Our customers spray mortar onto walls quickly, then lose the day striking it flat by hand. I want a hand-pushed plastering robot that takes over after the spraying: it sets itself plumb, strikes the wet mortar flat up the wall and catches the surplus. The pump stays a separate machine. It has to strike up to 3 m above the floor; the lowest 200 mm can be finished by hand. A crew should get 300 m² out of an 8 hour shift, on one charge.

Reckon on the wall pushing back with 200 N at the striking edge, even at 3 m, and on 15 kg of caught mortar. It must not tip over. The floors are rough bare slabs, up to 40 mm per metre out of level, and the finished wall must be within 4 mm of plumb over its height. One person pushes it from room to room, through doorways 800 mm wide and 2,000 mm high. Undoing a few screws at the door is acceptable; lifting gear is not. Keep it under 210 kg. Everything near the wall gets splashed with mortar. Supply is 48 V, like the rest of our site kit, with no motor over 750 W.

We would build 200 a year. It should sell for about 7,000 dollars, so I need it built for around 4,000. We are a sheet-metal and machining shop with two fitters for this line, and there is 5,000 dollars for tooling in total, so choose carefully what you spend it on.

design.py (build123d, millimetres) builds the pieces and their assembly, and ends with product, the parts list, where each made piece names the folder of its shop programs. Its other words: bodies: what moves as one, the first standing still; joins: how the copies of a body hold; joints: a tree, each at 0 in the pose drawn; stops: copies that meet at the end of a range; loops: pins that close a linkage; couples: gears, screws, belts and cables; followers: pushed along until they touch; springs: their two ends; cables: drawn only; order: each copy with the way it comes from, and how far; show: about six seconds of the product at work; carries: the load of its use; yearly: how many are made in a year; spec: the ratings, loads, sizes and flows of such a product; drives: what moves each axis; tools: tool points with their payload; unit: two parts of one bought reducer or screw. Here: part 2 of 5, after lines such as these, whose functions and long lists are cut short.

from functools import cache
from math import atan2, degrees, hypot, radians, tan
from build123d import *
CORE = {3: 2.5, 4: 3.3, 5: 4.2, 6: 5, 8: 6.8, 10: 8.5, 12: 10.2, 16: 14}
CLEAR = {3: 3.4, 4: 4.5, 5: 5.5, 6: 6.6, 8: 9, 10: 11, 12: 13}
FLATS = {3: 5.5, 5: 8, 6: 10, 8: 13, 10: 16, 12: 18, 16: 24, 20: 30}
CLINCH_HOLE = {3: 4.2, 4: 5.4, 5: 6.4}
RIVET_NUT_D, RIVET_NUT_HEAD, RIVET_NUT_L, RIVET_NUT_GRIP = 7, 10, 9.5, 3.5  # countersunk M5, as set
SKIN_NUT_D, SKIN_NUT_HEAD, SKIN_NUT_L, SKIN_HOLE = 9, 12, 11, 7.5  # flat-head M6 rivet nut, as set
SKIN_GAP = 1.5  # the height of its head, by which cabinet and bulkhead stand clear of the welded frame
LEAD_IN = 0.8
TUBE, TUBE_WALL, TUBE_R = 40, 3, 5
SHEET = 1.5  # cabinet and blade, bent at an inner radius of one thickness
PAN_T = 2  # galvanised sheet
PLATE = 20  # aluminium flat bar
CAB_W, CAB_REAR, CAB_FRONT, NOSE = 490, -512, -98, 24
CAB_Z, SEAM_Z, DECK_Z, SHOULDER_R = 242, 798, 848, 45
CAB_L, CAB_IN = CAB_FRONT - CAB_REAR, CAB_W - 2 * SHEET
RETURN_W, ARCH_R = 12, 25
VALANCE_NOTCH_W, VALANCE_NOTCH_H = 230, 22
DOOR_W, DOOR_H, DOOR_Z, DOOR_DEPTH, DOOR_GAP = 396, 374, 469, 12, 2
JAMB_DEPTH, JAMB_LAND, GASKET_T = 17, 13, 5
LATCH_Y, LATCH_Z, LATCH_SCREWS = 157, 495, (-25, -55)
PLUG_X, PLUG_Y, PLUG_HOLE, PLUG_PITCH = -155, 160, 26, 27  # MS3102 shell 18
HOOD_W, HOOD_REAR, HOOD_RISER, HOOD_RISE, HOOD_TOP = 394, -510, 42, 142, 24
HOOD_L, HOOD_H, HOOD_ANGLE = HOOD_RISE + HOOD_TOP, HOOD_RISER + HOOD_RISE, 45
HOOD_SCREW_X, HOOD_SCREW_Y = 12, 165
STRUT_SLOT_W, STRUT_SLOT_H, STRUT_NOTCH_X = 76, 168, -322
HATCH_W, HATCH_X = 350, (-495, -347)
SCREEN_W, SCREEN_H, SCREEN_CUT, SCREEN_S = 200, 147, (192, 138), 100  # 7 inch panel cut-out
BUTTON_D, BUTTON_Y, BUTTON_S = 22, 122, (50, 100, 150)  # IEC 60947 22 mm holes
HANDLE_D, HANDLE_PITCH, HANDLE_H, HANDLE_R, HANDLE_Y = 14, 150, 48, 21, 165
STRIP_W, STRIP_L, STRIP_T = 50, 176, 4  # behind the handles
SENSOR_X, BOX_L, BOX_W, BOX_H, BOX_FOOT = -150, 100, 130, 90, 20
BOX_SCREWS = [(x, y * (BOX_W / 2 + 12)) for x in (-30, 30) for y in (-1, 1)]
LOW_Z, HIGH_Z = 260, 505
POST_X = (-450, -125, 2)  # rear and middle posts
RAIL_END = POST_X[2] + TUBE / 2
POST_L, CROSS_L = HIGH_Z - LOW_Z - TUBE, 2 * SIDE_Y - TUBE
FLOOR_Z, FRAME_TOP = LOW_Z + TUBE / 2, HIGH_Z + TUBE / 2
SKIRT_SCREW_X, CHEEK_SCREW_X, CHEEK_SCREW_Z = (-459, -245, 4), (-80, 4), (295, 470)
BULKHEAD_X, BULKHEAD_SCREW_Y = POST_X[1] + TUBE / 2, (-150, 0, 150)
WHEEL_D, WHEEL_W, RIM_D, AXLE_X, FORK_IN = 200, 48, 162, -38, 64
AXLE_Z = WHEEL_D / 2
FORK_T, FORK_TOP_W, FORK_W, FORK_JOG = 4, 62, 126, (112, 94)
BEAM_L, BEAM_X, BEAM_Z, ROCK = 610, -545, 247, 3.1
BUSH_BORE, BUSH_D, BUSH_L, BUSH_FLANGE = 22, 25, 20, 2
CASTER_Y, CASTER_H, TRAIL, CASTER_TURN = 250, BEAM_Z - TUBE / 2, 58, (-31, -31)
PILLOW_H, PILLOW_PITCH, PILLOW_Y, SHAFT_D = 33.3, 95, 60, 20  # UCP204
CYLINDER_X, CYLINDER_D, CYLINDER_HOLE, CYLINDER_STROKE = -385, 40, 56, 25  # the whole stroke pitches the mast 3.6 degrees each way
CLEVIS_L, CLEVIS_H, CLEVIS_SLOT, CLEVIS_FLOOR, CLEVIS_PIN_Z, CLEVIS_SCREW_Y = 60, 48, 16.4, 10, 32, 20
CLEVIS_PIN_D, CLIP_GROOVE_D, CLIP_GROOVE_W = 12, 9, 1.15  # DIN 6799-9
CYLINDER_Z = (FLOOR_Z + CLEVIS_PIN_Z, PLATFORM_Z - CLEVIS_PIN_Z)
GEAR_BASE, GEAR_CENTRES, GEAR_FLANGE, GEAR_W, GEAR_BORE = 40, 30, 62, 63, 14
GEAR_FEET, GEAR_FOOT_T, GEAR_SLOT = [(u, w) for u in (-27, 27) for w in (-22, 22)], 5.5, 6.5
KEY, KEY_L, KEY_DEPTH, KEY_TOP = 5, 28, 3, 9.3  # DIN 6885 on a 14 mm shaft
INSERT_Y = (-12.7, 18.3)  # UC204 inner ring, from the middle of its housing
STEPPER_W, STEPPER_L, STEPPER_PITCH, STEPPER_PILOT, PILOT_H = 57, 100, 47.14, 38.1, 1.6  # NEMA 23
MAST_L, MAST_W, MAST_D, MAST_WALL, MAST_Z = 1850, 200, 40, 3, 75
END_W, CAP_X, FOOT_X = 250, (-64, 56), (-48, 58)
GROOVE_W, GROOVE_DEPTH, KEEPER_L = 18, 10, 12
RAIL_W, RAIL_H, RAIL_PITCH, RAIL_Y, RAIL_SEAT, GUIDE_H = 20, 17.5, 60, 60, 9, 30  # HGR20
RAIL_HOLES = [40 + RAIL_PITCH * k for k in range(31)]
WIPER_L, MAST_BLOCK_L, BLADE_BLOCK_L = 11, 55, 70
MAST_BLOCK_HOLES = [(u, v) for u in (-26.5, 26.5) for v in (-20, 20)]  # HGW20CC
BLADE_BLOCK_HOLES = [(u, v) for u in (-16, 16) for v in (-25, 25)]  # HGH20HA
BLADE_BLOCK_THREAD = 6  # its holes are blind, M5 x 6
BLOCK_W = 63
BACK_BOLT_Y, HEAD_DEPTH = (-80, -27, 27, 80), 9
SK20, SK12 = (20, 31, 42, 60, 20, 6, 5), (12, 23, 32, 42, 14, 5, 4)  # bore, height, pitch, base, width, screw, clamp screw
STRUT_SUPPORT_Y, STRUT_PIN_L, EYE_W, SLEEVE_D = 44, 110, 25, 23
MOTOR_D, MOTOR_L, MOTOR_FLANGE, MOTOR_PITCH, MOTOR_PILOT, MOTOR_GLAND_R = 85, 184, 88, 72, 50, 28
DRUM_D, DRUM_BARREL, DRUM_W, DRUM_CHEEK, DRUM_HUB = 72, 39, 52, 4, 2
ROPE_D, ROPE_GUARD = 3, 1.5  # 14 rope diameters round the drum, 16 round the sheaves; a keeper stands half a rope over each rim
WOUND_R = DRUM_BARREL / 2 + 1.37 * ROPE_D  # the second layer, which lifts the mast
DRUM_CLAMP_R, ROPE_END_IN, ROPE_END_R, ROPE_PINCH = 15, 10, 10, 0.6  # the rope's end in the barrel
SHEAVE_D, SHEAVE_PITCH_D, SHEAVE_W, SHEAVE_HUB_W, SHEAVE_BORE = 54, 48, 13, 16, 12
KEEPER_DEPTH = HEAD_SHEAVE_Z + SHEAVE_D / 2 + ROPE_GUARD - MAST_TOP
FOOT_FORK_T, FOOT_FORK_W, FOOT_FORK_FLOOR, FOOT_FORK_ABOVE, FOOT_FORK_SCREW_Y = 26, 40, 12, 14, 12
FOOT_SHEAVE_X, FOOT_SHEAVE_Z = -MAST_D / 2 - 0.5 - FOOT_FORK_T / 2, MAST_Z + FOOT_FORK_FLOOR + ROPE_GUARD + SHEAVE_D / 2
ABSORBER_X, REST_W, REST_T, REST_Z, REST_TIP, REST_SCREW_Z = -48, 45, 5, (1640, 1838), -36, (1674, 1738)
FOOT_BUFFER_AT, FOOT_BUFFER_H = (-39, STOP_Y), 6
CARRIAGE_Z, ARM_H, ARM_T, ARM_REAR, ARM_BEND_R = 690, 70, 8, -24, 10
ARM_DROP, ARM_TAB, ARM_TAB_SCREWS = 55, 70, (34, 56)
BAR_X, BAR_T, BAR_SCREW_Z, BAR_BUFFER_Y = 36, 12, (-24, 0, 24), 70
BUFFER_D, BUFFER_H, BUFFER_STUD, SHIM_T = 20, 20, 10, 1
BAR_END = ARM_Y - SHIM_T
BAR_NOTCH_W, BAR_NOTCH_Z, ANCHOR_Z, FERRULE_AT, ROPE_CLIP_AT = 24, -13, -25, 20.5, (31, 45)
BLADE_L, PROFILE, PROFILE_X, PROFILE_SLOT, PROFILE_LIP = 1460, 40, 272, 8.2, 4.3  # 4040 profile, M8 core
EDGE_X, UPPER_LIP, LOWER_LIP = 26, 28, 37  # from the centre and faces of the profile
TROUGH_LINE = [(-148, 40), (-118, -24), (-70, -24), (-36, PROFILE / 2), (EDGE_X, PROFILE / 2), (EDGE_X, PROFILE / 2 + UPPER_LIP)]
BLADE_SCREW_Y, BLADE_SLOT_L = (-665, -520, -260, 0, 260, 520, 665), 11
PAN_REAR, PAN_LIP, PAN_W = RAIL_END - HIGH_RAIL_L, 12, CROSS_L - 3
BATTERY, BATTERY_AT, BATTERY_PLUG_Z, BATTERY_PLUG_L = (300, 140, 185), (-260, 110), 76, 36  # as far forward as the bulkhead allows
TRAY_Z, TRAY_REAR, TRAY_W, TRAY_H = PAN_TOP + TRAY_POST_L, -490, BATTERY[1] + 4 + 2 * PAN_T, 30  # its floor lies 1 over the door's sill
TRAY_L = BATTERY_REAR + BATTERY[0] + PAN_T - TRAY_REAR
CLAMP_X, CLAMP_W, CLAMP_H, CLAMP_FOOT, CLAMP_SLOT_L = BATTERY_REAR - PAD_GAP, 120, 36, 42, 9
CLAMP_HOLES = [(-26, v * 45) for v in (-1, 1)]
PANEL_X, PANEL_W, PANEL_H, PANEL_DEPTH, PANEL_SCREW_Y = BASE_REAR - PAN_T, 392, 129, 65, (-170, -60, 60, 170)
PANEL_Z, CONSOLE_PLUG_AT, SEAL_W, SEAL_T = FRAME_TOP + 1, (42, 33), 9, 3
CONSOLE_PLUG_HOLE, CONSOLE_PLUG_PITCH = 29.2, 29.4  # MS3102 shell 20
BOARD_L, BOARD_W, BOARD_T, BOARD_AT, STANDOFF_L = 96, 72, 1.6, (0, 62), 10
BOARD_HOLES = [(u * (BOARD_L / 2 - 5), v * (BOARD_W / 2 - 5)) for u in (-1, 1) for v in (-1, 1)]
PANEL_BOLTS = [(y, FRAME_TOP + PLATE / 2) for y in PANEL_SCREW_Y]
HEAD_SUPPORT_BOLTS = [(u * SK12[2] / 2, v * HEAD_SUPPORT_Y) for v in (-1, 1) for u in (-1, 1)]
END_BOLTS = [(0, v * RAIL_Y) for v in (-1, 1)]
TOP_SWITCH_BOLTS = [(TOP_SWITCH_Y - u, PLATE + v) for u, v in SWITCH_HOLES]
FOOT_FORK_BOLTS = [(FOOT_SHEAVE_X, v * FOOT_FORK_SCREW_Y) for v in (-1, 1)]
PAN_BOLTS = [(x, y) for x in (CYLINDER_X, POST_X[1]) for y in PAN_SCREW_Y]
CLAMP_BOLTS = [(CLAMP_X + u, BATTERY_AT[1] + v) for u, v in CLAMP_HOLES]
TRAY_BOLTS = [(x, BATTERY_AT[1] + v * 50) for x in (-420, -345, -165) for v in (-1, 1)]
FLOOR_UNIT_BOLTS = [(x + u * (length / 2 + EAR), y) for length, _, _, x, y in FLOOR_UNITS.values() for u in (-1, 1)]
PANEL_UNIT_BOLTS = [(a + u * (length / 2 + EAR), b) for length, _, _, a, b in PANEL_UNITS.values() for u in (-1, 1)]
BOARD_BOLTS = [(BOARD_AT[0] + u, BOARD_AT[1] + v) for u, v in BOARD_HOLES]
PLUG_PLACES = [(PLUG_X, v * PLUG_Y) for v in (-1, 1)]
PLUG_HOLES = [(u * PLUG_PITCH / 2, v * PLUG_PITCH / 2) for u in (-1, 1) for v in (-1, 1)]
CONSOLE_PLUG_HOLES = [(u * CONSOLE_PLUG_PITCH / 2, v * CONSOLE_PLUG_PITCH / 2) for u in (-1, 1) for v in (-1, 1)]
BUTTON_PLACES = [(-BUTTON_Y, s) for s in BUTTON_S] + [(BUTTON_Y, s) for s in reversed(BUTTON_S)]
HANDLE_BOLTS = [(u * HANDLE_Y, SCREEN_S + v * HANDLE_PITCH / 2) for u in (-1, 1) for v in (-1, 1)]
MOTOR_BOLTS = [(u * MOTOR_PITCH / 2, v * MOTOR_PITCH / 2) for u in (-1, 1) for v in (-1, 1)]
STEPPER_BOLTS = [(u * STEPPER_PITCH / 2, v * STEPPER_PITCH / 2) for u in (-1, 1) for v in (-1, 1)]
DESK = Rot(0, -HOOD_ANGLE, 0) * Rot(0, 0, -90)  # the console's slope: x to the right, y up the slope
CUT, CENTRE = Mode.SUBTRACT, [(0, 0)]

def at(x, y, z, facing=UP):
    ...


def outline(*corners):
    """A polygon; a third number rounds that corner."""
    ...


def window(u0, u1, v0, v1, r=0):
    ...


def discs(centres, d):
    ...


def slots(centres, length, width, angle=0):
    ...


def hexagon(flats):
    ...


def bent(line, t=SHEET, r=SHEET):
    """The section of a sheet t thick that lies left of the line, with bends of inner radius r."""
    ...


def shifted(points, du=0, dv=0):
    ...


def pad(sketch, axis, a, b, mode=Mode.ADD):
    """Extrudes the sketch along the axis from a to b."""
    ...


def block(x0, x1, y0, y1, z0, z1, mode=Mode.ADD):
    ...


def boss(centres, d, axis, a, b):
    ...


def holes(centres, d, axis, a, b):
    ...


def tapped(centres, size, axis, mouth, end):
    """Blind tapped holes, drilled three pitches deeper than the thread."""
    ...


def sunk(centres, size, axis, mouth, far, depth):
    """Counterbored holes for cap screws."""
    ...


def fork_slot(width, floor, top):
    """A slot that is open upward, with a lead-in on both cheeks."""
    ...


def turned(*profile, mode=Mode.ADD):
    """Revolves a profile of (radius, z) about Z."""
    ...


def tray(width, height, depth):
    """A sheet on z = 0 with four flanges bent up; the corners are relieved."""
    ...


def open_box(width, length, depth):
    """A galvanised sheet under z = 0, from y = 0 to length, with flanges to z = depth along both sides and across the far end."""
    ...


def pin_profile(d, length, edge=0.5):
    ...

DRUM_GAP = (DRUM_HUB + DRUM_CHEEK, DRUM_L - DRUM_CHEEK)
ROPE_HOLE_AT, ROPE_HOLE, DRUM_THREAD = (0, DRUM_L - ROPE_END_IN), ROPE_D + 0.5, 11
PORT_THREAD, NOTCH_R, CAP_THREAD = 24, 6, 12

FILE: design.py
def make_cap_plate():
    """Underside on z = 0; the groove there clears the head sheave, and the land in its middle keeps the rope on it."""
    with BuildPart() as cap:
        block(*CAP_X, -END_W / 2, END_W / 2, 0, PLATE)
        block(*CAP_X, -GROOVE_W / 2, GROOVE_W / 2, 0, KEEPER_DEPTH, CUT)
        for ends in ((-END_W, -KEEPER_L / 2), (KEEPER_L / 2, END_W)):
            pad(window(*ends, -GROOVE_W / 2, GROOVE_W / 2, NOTCH_R), "Z", 0, GROOVE_DEPTH, CUT)
        sunk(END_BOLTS, 8, "Z", PLATE, 0, HEAD_DEPTH)
        tapped(HEAD_SUPPORT_BOLTS, 5, "Z", 0, CAP_THREAD)
        holes([(ABSORBER_X, 0)], 20, "Z", 0, PLATE)
        tapped(TOP_SWITCH_BOLTS, 4, "X", CAP_X[0], CAP_X[0] + CAP_THREAD)
    return cap.part


def make_foot_plate():
    """Top on z = 0."""
    with BuildPart() as foot:
        block(*FOOT_X, -END_W / 2, END_W / 2, -PLATE, 0)
        sunk(END_BOLTS, 8, "Z", -PLATE, 0, HEAD_DEPTH)
        sunk(FOOT_FORK_BOLTS, 6, "Z", -PLATE, 0, HEAD_DEPTH)
    return foot.part


FOOT_PIN_Z, FOOT_FORK_SLOT = FOOT_SHEAVE_Z - MAST_Z, SHEAVE_HUB_W + 0.4
FOOT_FORK_H = FOOT_PIN_Z + FOOT_FORK_ABOVE
FOOT_PIN_BORE = SHEAVE_BORE - 0.02  # a press fit on the ISO 2338 m6 pin, which nothing else retains


def make_foot_fork():
    """Holds the foot sheave's pin at both ends; the slot's floor keeps a slack rope in the groove."""
    with BuildPart() as fork:
        block(-FOOT_FORK_T / 2, FOOT_FORK_T / 2, -FOOT_FORK_W / 2, FOOT_FORK_W / 2, 0, FOOT_FORK_H)
        pad(fork_slot(FOOT_FORK_SLOT, FOOT_FORK_FLOOR, FOOT_FORK_H), "Y", -FOOT_FORK_W, FOOT_FORK_W, CUT)
        holes([(0, FOOT_PIN_Z)], FOOT_PIN_BORE, "X", -FOOT_FORK_T, FOOT_FORK_T)
        holes(shifted(FOOT_FORK_BOLTS, -FOOT_SHEAVE_X), 6, "Z", 0, FOOT_FORK_FLOOR)
    return fork.part


# Carriage and blade

ARM_END = PROFILE_X - PROFILE / 2
ARM_TAB_H, ARM_TAB_DROP, ARM_HOLES = 12, 36, BLADE_BLOCK_HOLES + [(BAR_X, z) for z in BAR_SCREW_Z]
ARM_OUTLINE = [
    (ARM_REAR, -ARM_H / 2, 2), (95, -ARM_H / 2), (135, -ARM_DROP, 20), (212, -ARM_DROP, 15), (ARM_END - 20, -ARM_TAB_DROP), (ARM_END + 1, -ARM_TAB_DROP),
    (ARM_END + 1, ARM_TAB_H), (ARM_END - 20, ARM_TAB_H), (204, -27, 6), (151, -27, 6), (122, ARM_H / 2), (ARM_REAR, ARM_H / 2, 2)]


def make_right_arm():
    """Inner face on y = 0. It dips under the trough and ends in a tab behind the blade beam."""
    with BuildPart() as arm:
        pad(bent([(ARM_REAR, -ARM_T), (ARM_END, -ARM_T), (ARM_END, ARM_TAB - ARM_T)], ARM_T, ARM_BEND_R), "Z", -ARM_H, ARM_H)
        pad(outline(*ARM_OUTLINE), "Y", -ARM_T, ARM_TAB, Mode.INTERSECT)
        holes(ARM_HOLES, CLEAR[5], "Y", -ARM_T, 0)
        holes([(y - ARM_T, 0) for y in ARM_TAB_SCREWS], CLEAR[8], "X", ARM_END - ARM_T, ARM_END)
    return arm.part


def make_left_arm():
    with BuildPart() as arm:
        add(mirror(make_right_arm(), Plane.XZ, mode=Mode.PRIVATE))
    return arm.part


BAR_THREAD, BUFFER_THREAD = 14, BUFFER_STUD + 2
BAR_BUFFERS = [(0, v * BAR_BUFFER_Y) for v in (-1, 1)]


def make_cross_bar():
    """Ties the arms together and takes the rope, which swings into the notch with its clips near the top of the stroke."""
    with BuildPart() as bar:
        block(-BAR_T / 2, BAR_T / 2, -BAR_END, BAR_END, -ARM_H / 2, ARM_H / 2)
        block(-BAR_T, BAR_T, -BAR_NOTCH_W / 2, BAR_NOTCH_W / 2, BAR_NOTCH_Z, ARM_H, CUT)
        holes([(0, ANCHOR_Z)], 8, "X", -BAR_T, BAR_T)
        for s in (-1, 1):
            tapped([(0, z) for z in BAR_SCREW_Z], 5, "Y", s * BAR_END, s * (BAR_END - BAR_THREAD))
            tapped(BAR_BUFFERS, 6, "Z", s * ARM_H / 2, s * (ARM_H / 2 - BUFFER_THREAD))
    return bar.part


def make_carriage_shim():
    """Cut in steps of 0.1 from 0.2 to 1.8, and picked to fill the gap that is left once the arms are tight on their blocks."""
    with BuildPart() as shim:
        pad(window(-BAR_T / 2, BAR_T / 2, -ARM_H / 2, ARM_H / 2, 1), "Z", 0, SHIM_T)
        holes([(0, z) for z in BAR_SCREW_Z], CLEAR[5], "Z", 0, SHIM_T)
    return shim.part


def profile_section():
    half, lip, mouth = PROFILE / 2, PROFILE / 2 - PROFILE_LIP, PROFILE_SLOT / 2
    side = [(half + 1, mouth), (lip, mouth), (lip, 6.5), (half - 2, 6.5), (half - 2, 10.2), (13.8, 10.2), (7.8, 4.5)]
    with BuildSketch() as section:
        RectangleRounded(PROFILE, PROFILE, 3.5)
        with PolarLocations(0, 4):
            add(outline(*[(x, -y, 0.4) for x, y in side], *[(x, y, 0.4) for x, y in reversed(side)]), mode=CUT)
        with GridLocations(30.2, 30.2, 2, 2):
            RectangleRounded(6.2, 6.2, 1.5, mode=CUT)
        Circle(CORE[8] / 2, mode=CUT)
    return section.sketch


def make_blade_beam():
    with BuildPart() as beam:
        pad(profile_section(), "Z", -BLADE_L / 2, BLADE_L / 2)
    return beam.part


def make_trough():
    """About the blade beam's centre. Slots let the edge be set straight."""
    with BuildPart() as trough:
        pad(bent(TROUGH_LINE), "Y", -BLADE_L / 2, BLADE_L / 2)
        pad(slots([(0, y) for y in BLADE_SCREW_Y], BLADE_SLOT_L, CLEAR[6]), "Z", 0, PROFILE, CUT)
    return trough.part


def make_lower_blade():
    under = -PROFILE / 2
    with BuildPart() as blade:
        pad(bent([(EDGE_X, under - LOWER_LIP), (EDGE_X, under), (2 - PROFILE / 2, under)]), "Y", -BLADE_L / 2, BLADE_L / 2)
        pad(slots([(0, y) for y in BLADE_SCREW_Y], BLADE_SLOT_L, CLEAR[6]), "Z", -PROFILE, 0, CUT)
    return blade.part


# Cabinet

CHEEK_H, CHEEK_W = FRAME_TOP + SKIN_GAP + SHEET - CAB_Z, TUBE + 2 * (SKIN_GAP + SHEET)
SIDE_SCREWS = [(x, LOW_Z) for x in SKIRT_SCREW_X] + [(CHEEK_SCREW_X[1], HIGH_Z)]


def make_right_side():
    """About its rear lower corner, outer face on y = 0."""
    nose, top, bend = NOSE - CAB_REAR, SEAM_Z - CAB_Z, 2 * SHEET
    fold, start = CHEEK_H - bend, CHEEK_H + CHEEK_W + bend
    with BuildPart() as side:
        pad(outline(
            (0, 0), (nose, 0), (nose, fold), (CAB_L + 2, fold), (CAB_L + 2, fold - 1), (CAB_L, fold - 1), (CAB_L, start - 2),
            (CAB_L - bend - 1, start - 2), (CAB_L - bend - 1, start), (CAB_L - bend, start), (CAB_L - bend, top), (0, top)), "Y", 0, SHEET)
        pad(bent([(CHEEK_W, CHEEK_H), (0, CHEEK_H), (0, CHEEK_H - 10)]), "X", CAB_L + 2, nose)
        pad(bent([(CAB_L - 10, 0), (CAB_L, 0), (CAB_L, RETURN_W)]), "Z", start, top)
        holes(shifted(SIDE_SCREWS, -CAB_REAR, -CAB_Z), SKIN_HOLE, "Y", 0, SHEET)
        holes([(x - CAB_REAR, CHEEK_W / 2) for x in CHEEK_SCREW_X], SKIN_HOLE, "Z", CHEEK_H - SHEET, CHEEK_H)
    return side.part


def make_left_side():
    with BuildPart() as side:
        add(mirror(make_right_side(), Plane.XZ, mode=Mode.PRIVATE))
    return side.part


def make_deck():
    """About the middle of its rear edge, top on z = 0."""
    half, drop = CAB_W / 2, SEAM_Z - DECK_Z
    rear, front = (x - CAB_REAR for x in HATCH_X)
    hatch = [(rear, HATCH_W / 2, 8), (front, HATCH_W / 2, 8), (front, STRUT_SLOT_W / 2), (STRUT_NOTCH_X - CAB_REAR, STRUT_SLOT_W / 2, 8)]
    box_x = SENSOR_X - CAB_REAR
    with BuildPart() as deck:
        pad(bent([(half, drop), (half, 0), (-half, 0), (-half, drop)], SHEET, SHOULDER_R - SHEET), "X", 0, CAB_L)
        pad(outline(*hatch, *[(c[0], -c[1], *c[2:]) for c in reversed(hatch)]), "Z", -SHEET, 0, CUT)
        pad(window(box_x - BOX_L / 2 + 6, box_x + BOX_L / 2 - 6, 6 - BOX_W / 2, BOX_W / 2 - 6, 6), "Z", -SHEET, 0, CUT)
        holes(shifted(BOX_SCREWS, box_x), CLINCH_HOLE[4], "Z", -SHEET, 0)
        for x, y in shifted(PLUG_PLACES, -CAB_REAR):
            holes([(x, y)], PLUG_HOLE, "Z", -SHEET, 0)
            holes(shifted(PLUG_HOLES, x, y), CLEAR[3], "Z", -SHEET, 0)
    return deck.part


def under_deck(height):
    """An end wall of the cabinet, from z = 0 up into the deck's shoulders."""
    half, r = CAB_IN / 2, SHOULDER_R - SHEET
    return outline((-half, 0), (half, 0), (half, height - SHEET, r), (-half, height - SHEET, r))


def make_rear_panel():
    half_w, half_h, middle = DOOR_W / 2 + DOOR_GAP, DOOR_H / 2 + DOOR_GAP, DOOR_Z - CAB_Z
    with BuildPart() as panel:
        block(0, SHEET, -CAB_IN / 2, CAB_IN / 2, 0, SEAM_Z - CAB_Z)
        pad(window(-half_w, half_w, middle - half_h, middle + half_h, 2), "X", 0, SHEET, CUT)
        pad(slots([(0, BEAM_Z - CAB_Z - ARCH_R)], 4 * ARCH_R, 2 * ARCH_R, 90), "X", 0, SHEET, CUT)
    return panel.part


def make_rear_valance():
    """Closes the deck's rear end, above the seam that runs round the cabinet."""
    with BuildPart() as valance:
        pad(under_deck(DECK_Z - SEAM_Z), "X", 0, SHEET)
    return valance.part


def make_valance():
    with BuildPart() as valance:
        pad(under_deck(DECK_Z - SEAM_Z), "X", -SHEET, 0)
        pad(window(-VALANCE_NOTCH_W / 2, VALANCE_NOTCH_W / 2, -10, VALANCE_NOTCH_H, 2), "X", -SHEET, 0, CUT)
    return valance.part


def make_bulkhead():
    """The wall behind the mast, with the inner faces of both cheeks."""
    half, rear = CROSS_L / 2 - SKIN_GAP, BULKHEAD_X + SKIN_GAP
    with BuildPart() as bulkhead:
        pad(bent([(RAIL_END - rear, half), (0, half), (0, -half), (RAIL_END - rear, -half)]), "Z", 0, CHEEK_H - SHEET - 0.5)
        holes([(y, z - CAB_Z) for y in BULKHEAD_SCREW_Y for z in (LOW_Z, HIGH_Z)], SKIN_HOLE, "X", 0, SHEET)
        holes([(POST_X[2] - rear, z - CAB_Z) for z in CHEEK_SCREW_Z], SKIN_HOLE, "Y", -half, half)
    return bulkhead.part


JAMB_W, JAMB_H = DOOR_W + 2 * (DOOR_GAP + 2 * SHEET), DOOR_H + 2 * (DOOR_GAP + 2 * SHEET)
JAMB_OPEN = (JAMB_LAND - DOOR_W / 2, DOOR_W / 2 - JAMB_LAND, JAMB_LAND - DOOR_H / 2, DOOR_H / 2 - JAMB_LAND, 6)


def make_door_jamb():
    with BuildPart() as jamb:
        tray(JAMB_W, JAMB_H, JAMB_DEPTH - SHEET)
        pad(window(*JAMB_OPEN), "Z", 0, SHEET, CUT)
    return jamb.part


GASKET_EDGE = (-DOOR_W / 2 - SHEET, DOOR_W / 2 + SHEET, -DOOR_H / 2 - SHEET, DOOR_H / 2 + SHEET, 2)


def make_door_gasket():
    with BuildPart() as gasket:
        pad(window(*GASKET_EDGE), "Z", 0, GASKET_T)
        pad(window(*JAMB_OPEN), "Z", 0, GASKET_T, CUT)
    return gasket.part


def make_door():
    """Outer face on z = 0."""
    latch = (LATCH_Y, LATCH_Z - DOOR_Z)
    with BuildPart() as door:
        tray(DOOR_W, DOOR_H, DOOR_DEPTH)
        holes([latch], 19, "Z", 0, SHEET)
        holes(shifted([(0, v) for v in LATCH_SCREWS], *latch), CLEAR[4], "Z", 0, SHEET)
    return door.part


HOOD_LINE = [(HOOD_L, HOOD_H), (HOOD_RISE, HOOD_H), (0, HOOD_RISER), (0, 0)]
HOOD_IN = HOOD_W - 2 * SHEET
HOOD_SCREWS = [(-HOOD_SCREW_X, v * HOOD_SCREW_Y) for v in (-1, 1)]


def make_console_hood():
    """About the middle of its rear lower edge."""
    with BuildPart() as hood:
        pad(bent(HOOD_LINE), "Y", -HOOD_IN / 2, HOOD_IN / 2)
        with BuildSketch(Plane(at(0, 0, HOOD_RISER, DESK))):
            with Locations((0, SCREEN_S)):
                RectangleRounded(*SCREEN_CUT, 1)
            with Locations(*BUTTON_PLACES):
                Circle(BUTTON_D / 2 + 0.15)
            with Locations(*HANDLE_BOLTS):
                Circle(CLEAR[6] / 2)
        extrude(amount=-SHEET, mode=CUT)
        holes(shifted(HOOD_SCREWS, HOOD_L), CLEAR[4], "Z", HOOD_H - SHEET, HOOD_H)
    return hood.part


def make_console_cheek():
    with BuildPart() as cheek:
        pad(outline((HOOD_L, 0), HOOD_LINE[0], *[(*p, 2 * SHEET) for p in HOOD_LINE[1:3]], HOOD_LINE[3]), "Y", -SHEET / 2, SHEET / 2)
    return cheek.part


def make_console_cover():
    """Closes the console's front; the strut passes through its arch."""
    top, half = HOOD_H - SHEET, HOOD_IN / 2 - 0.75
    with BuildPart() as cover:
        pad(bent([(0, 1.5), (0, top), (2 - HOOD_TOP, top)]), "Y", -half, half)
        pad(slots(CENTRE, 2 * STRUT_SLOT_H, STRUT_SLOT_W, 90), "X", -SHEET, 0, CUT)
        holes(HOOD_SCREWS, CLINCH_HOLE[4], "Z", top - SHEET, top)
    return cover.part


def make_sensor_cover():
    half, foot = BOX_W / 2 - SHEET, BOX_W / 2 + BOX_FOOT
    with BuildPart() as cover:
        pad(bent([(-foot, 0), (-half, 0), (-half, BOX_H - SHEET), (half, BOX_H - SHEET), (half, 0), (foot, 0)]), "X", -BOX_L / 2, BOX_L / 2)
        holes(BOX_SCREWS, CLEAR[4], "Z", 0, SHEET)
    return cover.part


def make_sensor_cover_end():
    half, top = BOX_W / 2 - SHEET, BOX_H - SHEET
    with BuildPart() as end:
        pad(outline((-half, 0.5), (half, 0.5), (half, top, SHEET), (-half, top, SHEET)), "X", -SHEET / 2, SHEET / 2)
    return end.part


HANDLE_THREAD = 12


def make_handle():
    half = HANDLE_PITCH / 2
    with BuildPart() as handle:
        with BuildLine():
            FilletPolyline((0, -half, 0), (0, -half, HANDLE_H), (0, half, HANDLE_H), (0, half, 0), radius=HANDLE_R)
        with BuildSketch():
            with Locations((0, -half)):
                Circle(HANDLE_D / 2)
        sweep()
        tapped([(0, -half), (0, half)], 6, "Z", 0, HANDLE_THREAD)
    return handle.part


def make_handle_strip():
    """Spreads a handle's load over the hood, out to its bends."""
    with BuildPart() as strip:
        pad(window(-STRIP_W / 2, STRIP_W / 2, -STRIP_L / 2, STRIP_L / 2, 4), "Z", 0, STRIP_T)
        holes([(0, v * HANDLE_PITCH / 2) for v in (-1, 1)], CLEAR[6], "Z", 0, STRIP_T)
    return strip.part

# Electrics


def make_floor_pan():
    """About the foot of the cylinder."""
    rear = PAN_REAR - CYLINDER_X
    with BuildPart() as pan:
        pad(bent([(rear, PAN_LIP), (rear, 0), (BULKHEAD_X - 1 - CYLINDER_X, 0)], PAN_T, PAN_T), "Y", -PAN_W / 2, PAN_W / 2)
        pad(window(-TUBE / 2 - 3, TUBE / 2 + 3, -CLEVIS_L / 2 - 3, CLEVIS_L / 2 + 3, 3), "Z", 0, PAN_T, CUT)
        holes(shifted(PAN_BOLTS, -CYLINDER_X), 6.5, "Z", 0, PAN_T)
        holes(shifted(FLOOR_UNIT_BOLTS, -CYLINDER_X), CLINCH_HOLE[4], "Z", 0, PAN_T)
        holes(shifted(TRAY_BOLTS, -CYLINDER_X), CLEAR[5], "Z", 0, PAN_T)
    return pan.part


def on_tray(points):
    return [(BATTERY_AT[1] - y, x - TRAY_REAR) for x, y in points]


TRAY_POST_D = 7.1


def make_battery_tray():
    """Floor on z = 0, door end on y = 0. It guides the battery from the door's sill to its far flange."""
    with BuildPart() as channel:
        open_box(TRAY_W, TRAY_L, TRAY_H)
        holes(on_tray(TRAY_BOLTS), TRAY_POST_D, "Z", -PAN_T, 0)
        holes(on_tray(CLAMP_BOLTS), CLINCH_HOLE[5], "Z", -PAN_T, 0)
    return channel.part


def make_battery_clamp():
    """Stands in the tray behind the battery, under two thumb screws that are reached from the door."""
    with BuildPart() as clamp:
        pad(bent([(-CLAMP_FOOT, 0), (0, 0), (0, CLAMP_H)], PAN_T, PAN_T), "Y", -CLAMP_W / 2, CLAMP_W / 2)
        pad(slots(CLAMP_HOLES, CLAMP_SLOT_L, CLEAR[5]), "Z", 0, PAN_T, CUT)
    return clamp.part


def make_control_panel():
    """Mounting face on z = 0. Roof and end walls reach to the door's jamb, so that the controls are shut off from the levelling unit."""
    with BuildPart() as panel:
        open_box(PANEL_W, PANEL_H, PANEL_DEPTH)
        holes(shifted(PANEL_BOLTS, 0, -PANEL_Z), CLEAR[6], "Z", -PAN_T, 0)
        holes(PANEL_UNIT_BOLTS, CLINCH_HOLE[4], "Z", -PAN_T, 0)
        holes(BOARD_BOLTS, CLINCH_HOLE[3], "Z", -PAN_T, 0)
        holes([CONSOLE_PLUG_AT], CONSOLE_PLUG_HOLE, "Y", PANEL_H - PAN_T, PANEL_H)
        holes(shifted(CONSOLE_PLUG_HOLES, *CONSOLE_PLUG_AT), CLEAR[3], "Y", PANEL_H - PAN_T, PANEL_H)
    return panel.part


def make_relay_board():
    with BuildPart() as board:
        block(-BOARD_L / 2, BOARD_L / 2, -BOARD_W / 2, BOARD_W / 2, 0, BOARD_T)
        holes(BOARD_HOLES, 3.2, "Z", 0, BOARD_T)
    return board.part


# Standard parts


@cache
def cap_screw(d, length):
    """ISO 4762."""
    r = {3: 5.5, 4: 7, 5: 8.5, 6: 10, 8: 13, 10: 16}[d] / 2
    with BuildPart() as screw:
        turned((0, -length), (d / 2 - 0.5, -length), (d / 2, 0.5 - length), (d / 2, 0), (r, 0), (r, 0.9 * d), (r - 0.1 * d, d), (0, d))
        pad(hexagon(0.8 * d), "Z", 0.45 * d, d, CUT)
    return screw.part


@cache
def button_screw(d, length):
    """ISO 7380."""
    r, k = {3: 5.7, 4: 7.6, 5: 9.5, 6: 10.5, 8: 14}[d] / 2, 0.55 * d
    with BuildPart() as screw:
        turned((0, -length), (d / 2 - 0.5, -length), (d / 2, 0.5 - length), (d / 2, 0), (r, 0), (r, 0.15 * k), (0.8 * r, 0.65 * k), (0.42 * r, k), (0, k))
        pad(hexagon(0.6 * d), "Z", 0.3 * k, k, CUT)
    return screw.part


@cache
def hex_bolt(d, length):
    """ISO 4017."""
    with BuildPart() as bolt:
        pad(hexagon(FLATS[d]), "Z", 0, {6: 4, 8: 5.3, 12: 7.5, 16: 10}[d])
        turned((0, -length), (d / 2 - 0.6, -length), (d / 2, 0.6 - length), (d / 2, 0), (0, 0))
    return bolt.part


@cache
def set_screw(d, length):
    """ISO 4026."""
    with BuildPart() as screw:
        turned((0, -length), (d / 2 - 0.6, -length), (d / 2, 0.6 - length), (d / 2, 0), (0, 0))
        pad(hexagon(d / 2), "Z", -0.4 * length, 0, CUT)
    return screw.part


@cache
def nut(d, height, flats=None, collar=0):
    """ISO 4032 and 4035; with a collar, ISO 7040."""
    with BuildPart() as body:
        pad(hexagon(flats or FLATS[d]), "Z", 0, height)
        if collar:
            boss(CENTRE, 0.9 * FLATS[d], "Z", height, height + collar)
        holes(CENTRE, d, "Z", 0, height + collar)
    return body.part


@cache
def ring(bore, d, length):
    with BuildPart() as body:
        turned((bore / 2, 0), (d / 2, 0), (d / 2, length), (bore / 2, length))
    return body.part


@cache
def clinch_nut(d):
    shank, r = CLINCH_HOLE[d] / 2, {4: 7.9, 5: 8.7}[d] / 2
    with BuildPart() as body:
        turned((d / 2, -0.9), (shank, -0.9), (shank, 0), (r, 0), (r, 2), (d / 2, 2))
    return body.part


def make_rivet_nut():
    """Flush head on z = 0."""
    r, head = RIVET_NUT_D / 2, RIVET_NUT_HEAD / 2
    with BuildPart() as body:
        turned((2.5, -RIVET_NUT_L), (r, -RIVET_NUT_L), (r, r - head), (head, 0), (2.8, 0), (2.8, -RIVET_NUT_GRIP), (2.5, -RIVET_NUT_GRIP))
    return body.part


def make_spacer_nut():
    """A rivet nut whose flat head stands on z = 0."""
    r, head = SKIN_NUT_D / 2, SKIN_NUT_HEAD / 2
    with BuildPart() as body:
        turned((3, -SKIN_NUT_L), (r, -SKIN_NUT_L), (r, 0), (head, 0), (head, SKIN_GAP, 1), (3.3, SKIN_GAP), (3.3, -RIVET_NUT_GRIP), (3, -RIVET_NUT_GRIP))
    return body.part


def make_thumb_screw():
    """DIN 464 M5 x 10."""
    with BuildPart() as screw:
        turned((0, -10), (2, -10), (2.5, -9.5), (2.5, 0), (5, 0), (5, 7.5), (10, 7.5, 0.5), (10, 11.5, 0.5), (0, 11.5))
    return screw.part


def make_foot_pin():
    """ISO 2338."""
    with BuildPart() as pin:
        turned(*pin_profile(SHEAVE_BORE, FOOT_FORK_T, 1.2))
    return pin.part


def make_pin_clip():
    """DIN 6799-9."""
    with BuildPart() as clip:
        boss(CENTRE, 18.5, "Z", 0, 1.1)
        holes(CENTRE, CLIP_GROOVE_D, "Z", 0, 1.1)
        block(0, 10, -3.8, 3.8, 0, 1.1, CUT)
    return clip.part


def make_key():
    """DIN 6885 A, lying on x = 0."""
    with BuildPart() as key:
        pad(slots(CENTRE, KEY_L, KEY, 90), "X", 0, KEY)
    return key.part


def make_link_rod():
    with BuildPart() as rod:
        boss(CENTRE, 10, "Z", -70, 0)
    return rod.part


def make_bush():
    bore, r = BUSH_BORE / 2, BUSH_D / 2 + 0.02
    with BuildPart() as bush:
        turned((bore + 0.3, -BUSH_L), (r - 0.5, -BUSH_L), (r, 0.5 - BUSH_L), (r, 0), (16, 0), (16, BUSH_FLANGE - 0.5), (15.5, BUSH_FLANGE),
               (bore + LEAD_IN, BUSH_FLANGE), (bore, BUSH_FLANGE - LEAD_IN), (bore, 0.3 - BUSH_L))
    return bush.part


def make_tube_plug():
    half = TUBE / 2 - TUBE_WALL
    with BuildPart() as plug:
        pad(window(-TUBE / 2, TUBE / 2, -TUBE / 2, TUBE / 2, TUBE_R), "Z", 0, 2)
        pad(window(-half, half, -half, half, TUBE_R - TUBE_WALL), "Z", -10, 0)
        pad(window(2 - half, half - 2, 2 - half, half - 2, 1), "Z", -10, 0, CUT)
    return plug.part


# Wheels and casters

SPANNER_D = 19


def make_wheel_centre():
    w, r = WHEEL_W / 2 - 1, RIM_D / 2
    face = [(SPANNER_D / 2 + 0.05, FORK_IN / 2 - 0.25), (18, FORK_IN / 2 - 0.25), (21, w + 3), (38, w + 3), (41, w + 1), (55, w + 1), (58, w - 1), (68, w - 1), (68, w - 5), (71, w - 5), (71, w), (r, w)]
    with BuildPart() as centre:
        turned(*face, *[(a, -b) for a, b in reversed(face)])
    return centre.part


def make_tyre():
    w, r = WHEEL_W / 2, RIM_D / 2
    with BuildPart() as tyre:
        turned((r, 1 - w), (WHEEL_D / 2, -w, 11), (WHEEL_D / 2, w, 11), (r, w - 1))
    return tyre.part


def make_caster_plate():
    """Top on z = 0, with its upper race, king pin and the toothed crown by which the brake locks the swivel."""
    with BuildPart() as plate:
        pad(window(-50, 50, -40, 40, 10), "Z", -5, 0)
        pad(slots([(x, y) for x in (-38, 38) for y in (-30, 30)], 15, 11), "Z", -5, 0, CUT)
        turned((0, -5), (34, -5), (38, -9), (38, -14), (8, -14), (8, -21.1), (24, -21.1), (24, -25), (0, -25))
        with BuildSketch(Plane.XY.offset(-25)):
            with PolarLocations(22, 18):
                Rectangle(3, 3.5)
        extrude(amount=-5)
    return plate.part


def make_caster_fork():
    """Trails toward +X, under the brake's housing and pedals."""
    axle, inner, outer = (TRAIL, AXLE_Z - CASTER_H), FORK_IN / 2, FORK_IN / 2 + FORK_T
    leg = outline((-24, -17), (40, -17), (44, -62, 20), (axle[0] + 24, axle[1] - 8, 12), (axle[0] - 6, axle[1] - 24, 12), (-24, -48, 25))
    with BuildPart() as fork:
        boss(CENTRE, 2 * outer + 14, "Z", -21, -14.05)
        for s in (-1, 1):
            pad(leg, "Y", s * inner, s * outer)
            pad(outline((36, -19), (92, -19), (126, -36), (122, -56), (36, -52)), "Y", s * (inner - 3), s * inner)
        pad(bent([(36, -22), (92, -22), (126, -39)], 3, 3), "Y", 3 - inner, inner - 3)
        pad(slots([(76, 0)], 38, 6, 90), "Z", -19, -17.5)
        boss([(120, -41)], 8, "Y", -outer, outer)
        for s in (-1, 1):
            boss([(30, -30), (32, -46)], 8, "Y", s * outer, s * (outer + 1.5))
        pad(bent([(119, -43), (146, -50), (158, -74), (172, -78)], 3, 3), "Y", -2, inner - 4)
        pad(bent([(119, -43), (146, -50), (160, -42)], 3, 3), "Y", 4 - inner, -2)
        pad(window(150, 168, -44, -36, 3.5), "Y", -inner, -8)
        holes(CENTRE, 16.1, "Z", -22, 0)
        holes([axle], 12.2, "Y", -outer, outer)
    return fork.part


# Guides


def rail_section(gap=0.0):
    half, top = RAIL_W / 2 + gap, RAIL_H + gap
    side = [(0, half), (5 + gap, half), (7.5 + gap, half - 2.5), (10.5 - gap, half - 2.5), (13 - gap, half), (top - 2, half), (top, half - 2)]
    return outline(*[(u, -v) for u, v in side], *reversed(side))


def make_guide_rail():
    """Base on x = 0."""
    places = [(0, z) for z in RAIL_HOLES]
    with BuildPart() as rail:
        pad(rail_section(), "Z", 0, MAST_L)
        holes(places, 6, "X", 0, RAIL_H)
        holes(places, 9.5, "X", RAIL_SEAT, RAIL_H)
    return rail.part


WIPER_SCREWS = [(12, -16.5), (12, 16.5)]


def wiper_screws(length, mode=Mode.ADD):
    """The two screws that hold an end cap to each end of a block of this length."""
    end = length / 2 + WIPER_L
    pad(discs(WIPER_SCREWS, 3), "Z", -end, end, mode)
    for s in (-1, 1):
        pad(discs(WIPER_SCREWS, 5.5), "Z", s * (end - 2), s * end, mode)


def make_mast_block():
    with BuildPart() as guide:
        block(4.6, GUIDE_H, -22, 22, -MAST_BLOCK_L / 2, MAST_BLOCK_L / 2)
        block(GUIDE_H - 10, GUIDE_H, -BLOCK_W / 2, BLOCK_W / 2, -MAST_BLOCK_L / 2, MAST_BLOCK_L / 2)
        pad(rail_section(0.03), "Z", -MAST_BLOCK_L, MAST_BLOCK_L, CUT)
        wiper_screws(MAST_BLOCK_L)
        holes(MAST_BLOCK_HOLES, 6, "X", GUIDE_H - 10, GUIDE_H)
    return guide.part


def make_blade_block():
    with BuildPart() as guide:
        block(4.6, GUIDE_H, -22, 22, -BLADE_BLOCK_L / 2, BLADE_BLOCK_L / 2)
        pad(rail_section(0.03), "Z", -BLADE_BLOCK_L, BLADE_BLOCK_L, CUT)
        wiper_screws(BLADE_BLOCK_L)
        holes(BLADE_BLOCK_HOLES, 5, "X", GUIDE_H - BLADE_BLOCK_THREAD, GUIDE_H)
    return guide.part


def make_wiper():
    """The end cap of a guide block."""
    with BuildPart() as wiper:
        pad(window(5, GUIDE_H - 1, -21.5, 21.5, 2), "Z", 0, WIPER_L)
        pad(rail_section(0.2), "Z", 0, WIPER_L, CUT)
        wiper_screws(0, CUT)
    return wiper.part


@cache
def shaft_support(bore, height, pitch, base, width, screw, clamp):
    """SK support, about its bore, which lies along Y; the base is below."""
    half, top = bore / 2 + 5, bore / 2 + 10
    with BuildPart() as support:
        block(-base / 2, base / 2, -width / 2, width / 2, -height, bore / 2 - height)
        block(-half, half, -width / 2, width / 2, -height, top)
        holes(CENTRE, bore, "Y", -width, width)
        block(-0.6, 0.6, -width, width, 0, top, CUT)
        holes([(-pitch / 2, 0), (pitch / 2, 0)], CLEAR[screw], "Z", -height, bore / 2 - height)
        holes([(0, top - 5)], clamp, "X", -half, 0)
        holes([(0, top - 5)], CLEAR[clamp], "X", 0, half)
    return support.part


def make_strut_eye():
    """Male rod end SA20, about its bore, which lies along Y."""
    with BuildPart() as eye:
        boss(CENTRE, 50, "Y", -9, 9)
        boss(CENTRE, 25, "Y", -EYE_W / 2, EYE_W / 2)
        boss(CENTRE, 20, "Z", 18, 78)
        holes(CENTRE, SK20[0], "Y", -EYE_W, EYE_W)
    return eye.part


@cache
def eye_ball(bore, d, width):
    """The ball of a rod end, with its bore along Z."""
    with BuildPart() as ball:
        Sphere(d / 2)
        block(-d, d, -d, d, -width / 2, width / 2, Mode.INTERSECT)
        holes(CENTRE, bore, "Z", -width, width)
    return ball.part


LINK_BALL_D, LINK_EYE_L = 20, 43


def make_link_eye():
    """Female rod end SI10, about its ball; the shank points to +Z."""
    with BuildPart() as eye:
        boss(CENTRE, 28, "Y", -5, 5)
        turned((0, 11), (5, 11), (7.5, 20), (7.5, LINK_EYE_L - 6), (9, LINK_EYE_L - 6), (9, LINK_EYE_L), (0, LINK_EYE_L))
        Sphere(LINK_BALL_D / 2 + 0.03, mode=CUT)
        holes(CENTRE, 10, "Z", LINK_EYE_L - 22, LINK_EYE_L)
    return eye.part


PILLOW_FOOT, PILLOW_SET_Y = 15, 13.5


def make_pillow_block():
    """UCP204 housing, hanging: bore along Y, base above."""
    with BuildPart() as housing:
        pad(window(-63.5, 63.5, -19, 19, 8), "Z", PILLOW_H - PILLOW_FOOT, PILLOW_H)
        boss(CENTRE, 64, "Y", -9, 9)
        block(-32, 32, -9, 9, 0, PILLOW_H)
        holes(CENTRE, 32.1, "Y", -9, 9)
        holes(CENTRE, 40.1, "Y", -5.05, 5.05)
        holes([(-PILLOW_PITCH / 2, 0), (PILLOW_PITCH / 2, 0)], 12, "Z", 0, PILLOW_H)
    return housing.part


def make_pillow_insert():
    with BuildPart() as insert:
        boss(CENTRE, 32, "Y", *INSERT_Y)
        boss(CENTRE, 40, "Y", -5, 5)
        holes(CENTRE, SHAFT_D, "Y", -20, 20)
        holes([(0, PILLOW_SET_Y)], 6, "Z", -16, 0)
    return insert.part


def make_sheave():
    w, r, root = SHEAVE_W / 2, SHEAVE_D / 2, (SHEAVE_PITCH_D - ROPE_D) / 2
    face = [(9.03, 4), (14, 4), (14, w), (r, w), (r, 3.4), (root, 2, 1.6)]
    with BuildPart() as sheave:
        turned((11.03, 2.03), (9.03, 2.03), *face, *[(c[0], -c[1], *c[2:]) for c in reversed(face)], (9.03, -2.03), (11.03, -2.03))
    return sheave.part


def make_sheave_race():
    with BuildPart() as race:
        boss(CENTRE, 18, "Z", -SHEAVE_HUB_W / 2, SHEAVE_HUB_W / 2)
        boss(CENTRE, 22, "Z", -2, 2)
        holes(CENTRE, SHEAVE_BORE, "Z", -SHEAVE_HUB_W, SHEAVE_HUB_W)
    return race.part


# Drives

INPUT_D, INPUT_L, WORM_D, WORM_L, WORM_WHEEL_D, WORM_WHEEL_W = 11, 23, 18, 36, 41, 16
SEAL_D, SEAL_SEAT = 47, GEAR_W / 2 - 7


@cache
def reducer_case(flange, pilot, bolts, bolt_d):
    """NMRV030, about its output, which lies along Z. The base faces -Y, the motor flange -X. Its feet have plain slots, open to the sides."""
    top, worm, neck, dome = 57, [(GEAR_CENTRES, 0)], 9 - GEAR_FLANGE, max(flange / 2 - 10, 28)
    sole, lugs = GEAR_FOOT_T - GEAR_BASE, [(32.5, 0), (0, 32.5), (-32.5, 0), (0, -32.5)]
    with BuildPart() as case:
        block(-37, 37, 3 - GEAR_BASE, top - 5, -21, 21)
        for z in (-14, -7, 0, 7, 14):
            block(-40, 40, -GEAR_BASE + 1, top - 1, z - 1, z + 1)
        for y in (-12, 0, 12, 27, 34, 41):
            block(-38, 38, y - 1, y + 1, -26, 26)
        for s in (-1, 1):
            block(-40, 40, -GEAR_BASE, sole, *sorted((s * 17, s * 28)))
            block(-40, 40, top - GEAR_FOOT_T, top, *sorted((s * 17, s * 28)))
            block(*sorted((s * 20, s * 40)), -GEAR_BASE, sole, -28, 28)
            block(*sorted((s * 30, s * 33)), 0, top, -21, 21)
            block(*sorted((s * 35, s * 40)), -GEAR_BASE, top - 4, -27, 27)
        boss(CENTRE, 55, "Z", 1 - GEAR_W / 2, GEAR_W / 2 - 1)
        boss(lugs, 11, "Z", -29, 29)
        boss(CENTRE, 18, "Y", 0, top)
        boss(CENTRE, 13, "Y", top, top + 2)  # the oil plug
        pad(hexagon(5), "Y", top - 1, top + 2, CUT)
        boss(worm, 46, "X", -GEAR_FLANGE, -37)
        revolve(outline((neck, GEAR_CENTRES), (neck, GEAR_CENTRES + dome), (neck + 8, GEAR_CENTRES + 22), (neck + 8, GEAR_CENTRES)), Axis((0, GEAR_CENTRES, 0), (1, 0, 0)))
        pad(window(GEAR_CENTRES - flange / 2, GEAR_CENTRES + flange / 2, -flange / 2, flange / 2, 6), "X", -GEAR_FLANGE, neck)
        holes(shifted(bolts, GEAR_CENTRES), bolt_d, "X", -GEAR_FLANGE, neck)
        holes(worm, pilot + 0.04, "X", -GEAR_FLANGE, PILOT_H + 0.4 - GEAR_FLANGE)
        for u, w in GEAR_FEET:
            slot = slots([(u, 1.5 * w)], abs(w) + GEAR_SLOT, GEAR_SLOT, 90)
            pad(slot, "Y", -GEAR_BASE, sole, CUT)
            pad(slot, "Y", top - GEAR_FOOT_T - 2, top, CUT)
            block(u - 9, u + 9, sole, sole + 15.5, *sorted((0.6 * w, 2 * w)), CUT)
        for s in (-1, 1):
            holes(CENTRE, SEAL_D, "Z", s * SEAL_SEAT, s * GEAR_W)
            holes(lugs, CORE[6], "Z", s * 21, s * GEAR_W)
        holes(CENTRE, 25.06, "Z", -GEAR_W, GEAR_W)
        holes(CENTRE, WORM_WHEEL_D + 4, "Z", -WORM_WHEEL_W / 2 - 0.05, WORM_WHEEL_W / 2 + 0.05)
        holes(worm, 16.06, "X", -GEAR_FLANGE, 31)
        holes(worm, WORM_D + 2, "X", -WORM_L / 2 - 0.05, WORM_L / 2 + 0.05)
    return case.part


def make_reducer_seal():
    """A lip seal 25 x 47, open toward the oil; its lip is drawn as free, 0.4 into the hollow shaft."""
    r = SEAL_D / 2
    with BuildPart() as seal:
        turned((12.1, 0), (14.1, 0), (14.1, 2.5), (r - 2, 2.5), (r - 2, 0), (r, 0), (r, 5), (19, 5), (19, 4), (16, 4), (16, 5), (12.1, 5))
    return seal.part


def make_worm_wheel():
    """With its hollow output shaft."""
    with BuildPart() as wheel:
        boss(CENTRE, 25, "Z", -GEAR_W / 2, GEAR_W / 2)
        boss(CENTRE, WORM_WHEEL_D, "Z", -WORM_WHEEL_W / 2, WORM_WHEEL_W / 2)
        holes(CENTRE, GEAR_BORE, "Z", -GEAR_W, GEAR_W)
        block(0, KEY_TOP, -KEY / 2, KEY / 2, -GEAR_W, GEAR_W, CUT)
    return wheel.part


def motor_pilot(d):
    turned((9, 0), (d / 2, 0), (d / 2, PILOT_H - 0.4), (d / 2 - 0.4, PILOT_H), (9, PILOT_H))


def input_shaft(a, b, mode=Mode.ADD):
    """A motor's shaft end along Z, with its flat."""
    with BuildSketch() as section:
        Circle(INPUT_D / 2)
        with Locations((INPUT_D - 1, 0)):
            Rectangle(INPUT_D, INPUT_D, mode=CUT)
    pad(section.sketch, "Z", a, b, mode)


def make_worm():
    """About the motor's flange."""
    with BuildPart() as worm:
        boss(CENTRE, 16, "Z", 1, GEAR_FLANGE + 30)
        boss(CENTRE, WORM_D, "Z", GEAR_FLANGE - WORM_L / 2, GEAR_FLANGE + WORM_L / 2)
        input_shaft(0, INPUT_L + 1, CUT)
    return worm.part


BRUSH_Z = 20 - MOTOR_L
ARMATURE = [(56, -21, -18), (60, -138, -40), (34, BRUSH_Z - 8, BRUSH_Z + 10), (12, 6 - MOTOR_L, 0)]  # brake disc, core, commutator and shaft


def make_winch_motor():
    """Flange on z = 0. A flat spring brake, 71 x 19, fills the front bell; the rear one holds the brushes and a magnetic encoder, which faces the shaft's end."""
    r, half = MOTOR_D / 2, MOTOR_FLANGE / 2
    with BuildPart() as motor:
        pad(window(-half, half, -half, half, 6), "Z", -9, 0)
        turned((0, -MOTOR_L), (r, -MOTOR_L, 3), (r, -9), (0, -9))
        motor_pilot(MOTOR_PILOT)
        for z in (-32, -142):
            turned((r - 0.8, z), (r + 1, z), (r + 1, z - 1.5), (r - 0.8, z - 1.5), mode=CUT)
        boss([(0, BRUSH_Z)], 20, "Y", -r - 2, r + 2)
        for s in (-1, 1):
            holes([(0, BRUSH_Z)], 13, "Y", s * r, s * (r + 2))
        boss([(-MOTOR_GLAND_R, 0)], 16, "Z", -MOTOR_L - 5, -MOTOR_L)
        holes(MOTOR_BOLTS, CLEAR[5], "Z", -9, 0)
        for d, bottom, top in ARMATURE:
            holes(CENTRE, d + (1 if top else 0.06), "Z", bottom - 0.05, top + 0.05)
    return motor.part


def rotor(*steps):
    """Steps are (diameter, from, to) along Z."""
    with BuildPart() as body:
        for d, bottom, top in steps:
            boss(CENTRE, d, "Z", bottom, top)
        input_shaft(0, INPUT_L)
    return body.part


def make_roll_motor():
    half = STEPPER_W / 2
    with BuildPart() as motor:
        pad(window(-half, half, -half, half, 4), "Z", -STEPPER_L, 0)
        motor_pilot(STEPPER_PILOT)
        for u, v in STEPPER_BOLTS:
            pad(window(u - 6, u + 6, v - 6, v + 6, 4), "Z", -STEPPER_L, -5, CUT)
        holes(STEPPER_BOLTS, CLEAR[5], "Z", -5, 0)
        holes(CENTRE, 37, "Z", -70.05, -11.95)
        holes(CENTRE, 12.06, "Z", -84, 0)
    return motor.part


CYLINDER_L, CYLINDER_BALL_D, PISTON_Z = CYLINDER_Z[1] - CYLINDER_Z[0], 23, 160


def cylinder_eye(neck):
    boss(CENTRE, 32, "X", -6, 6)
    block(-6, 6, -9, 9, 0, neck)
    Sphere(CYLINDER_BALL_D / 2 + 0.005, mode=CUT)


def make_cylinder_barrel():
    """About its lower eye, with gear case and motor."""
    reach = CYLINDER_STROKE / 2 + 10
    with BuildPart() as barrel:
        cylinder_eye(24)
        pad(slots([(24, 0)], 94, 46), "Z", 24, 66)
        boss(CENTRE, CYLINDER_D, "Z", 66, 290)
        boss([(48, 0)], 44, "Z", 66, 170)
        holes(CENTRE, 22.06, "Z", PISTON_Z, 290)
        holes(CENTRE, 30.06, "Z", PISTON_Z - reach, PISTON_Z + reach)
    return barrel.part


def make_cylinder_rod():
    """About its upper eye."""
    with BuildPart() as rod:
        cylinder_eye(-24)
        boss(CENTRE, 22, "Z", PISTON_Z - CYLINDER_L, -24)
        boss(CENTRE, 30, "Z", PISTON_Z - CYLINDER_L - 10, PISTON_Z - CYLINDER_L + 10)
    return rod.part


ROPE_SCREW_TIP = ROPE_HOLE_AT[1] + ROPE_D / 2 - ROPE_PINCH


def make_rope_turns():
    """Two layers of rope on the drum, and its end, dented by the screw."""
    inner, start, end = DRUM_BARREL / 2, *DRUM_GAP
    count = int((end - start) / ROPE_D)
    crest = [p for k in range(count) for p in ((WOUND_R, start + ROPE_D * k), (WOUND_R + ROPE_D / 2, start + ROPE_D * (k + 0.5)))]
    with BuildPart() as turns:
        turned((inner, start), *crest, (crest[0][0], end), (inner, end))
        boss([ROPE_HOLE_AT], ROPE_D, "X", -inner - 1, -ROPE_END_R - 0.5)
        holes([(-DRUM_CLAMP_R, 0)], 5.2, "Z", ROPE_SCREW_TIP, end)
    return turns.part


THIMBLE_R = 8.5


def make_thimble():
    with BuildPart() as thimble:
        turned((4.25, 0), (11, 0), (11, 1), (THIMBLE_R, 2), (THIMBLE_R, 5), (11, 6), (11, 7), (4.25, 7))
    return thimble.part


def make_rope_clip():  # it stands upright on the carriage
    """DIN 741, about the rope, which runs along Z."""
    with BuildPart() as clip:
        pad(slots([(1, 0)], 19, 7, 90), "Z", -4, 4)
        boss([(-5.5, 0), (5.5, 0)], 4, "X", -3.5, 12)
        boss([(-5.5, 0), (5.5, 0)], 7, "X", 4, 8)
        pad(slots(CENTRE, 2 * ROPE_D, ROPE_D, 90), "Z", -4, 4, CUT)
    return clip.part


def make_rope_ferrule():
    """EN 13411-3, swaged over both legs of the eye; it bears the load, and the clips hold the tail."""
    with BuildPart() as ferrule:
        pad(slots(CENTRE, 2 * ROPE_D + 3, ROPE_D + 3, 90), "Z", -5.5, 5.5)
        pad(slots(CENTRE, 2 * ROPE_D, ROPE_D, 90), "Z", -5.5, 5.5, CUT)
    return ferrule.part


def make_bar_buffer():
    """Two of them lift the mast, 370 N, and give 0.5 of the 9 by which they stand over the guide blocks' end caps."""
    with BuildPart() as buffer:
        turned((0, -BUFFER_STUD), (3, -BUFFER_STUD), (3, 0), (BUFFER_D / 2, 0), (BUFFER_D / 2, BUFFER_H, 2), (0, BUFFER_H))
    return buffer.part


def make_foot_buffer():
    with BuildPart() as buffer:
        turned((0, 0), (0, -FOOT_BUFFER_H), (6.7, -FOOT_BUFFER_H), (8, 0))
    return buffer.part


ABSORBER_L = 110


def make_shock_absorber():
    """AD2050, on its striker cap at z = 0."""
    with BuildPart() as absorber:
        turned((0, 0), (9, 0), (9, 9), (3, 9), (3, 14), (10, 14), (10, 14 + ABSORBER_L - 10), (8, ABSORBER_L + 4), (8, ABSORBER_L + 14, 2), (0, ABSORBER_L + 14))
    return absorber.part


@cache
def slot_nut(d):
    """For a slot of 8.2: z = 0 bears under the lips."""
    with BuildPart() as body:
        pad(outline((-7.5, 0), (7.5, 0), (7.5, -3), (4.5, -6), (-4.5, -6), (-7.5, -3)), "Y", -9, 9)
        holes(CENTRE, d, "Z", -6, 0)
    return body.part


def make_t_bolt():
    with BuildPart() as bolt:
        block(-7.5, 7.5, -4, 4, -3, 0)
        boss(CENTRE, 6, "Z", 0, 18)
    return bolt.part


def make_round_nut():
    with BuildPart() as body:
        turned((3, 0), (12, 0), (12, 5, 1), (3, 5))
    return body.part
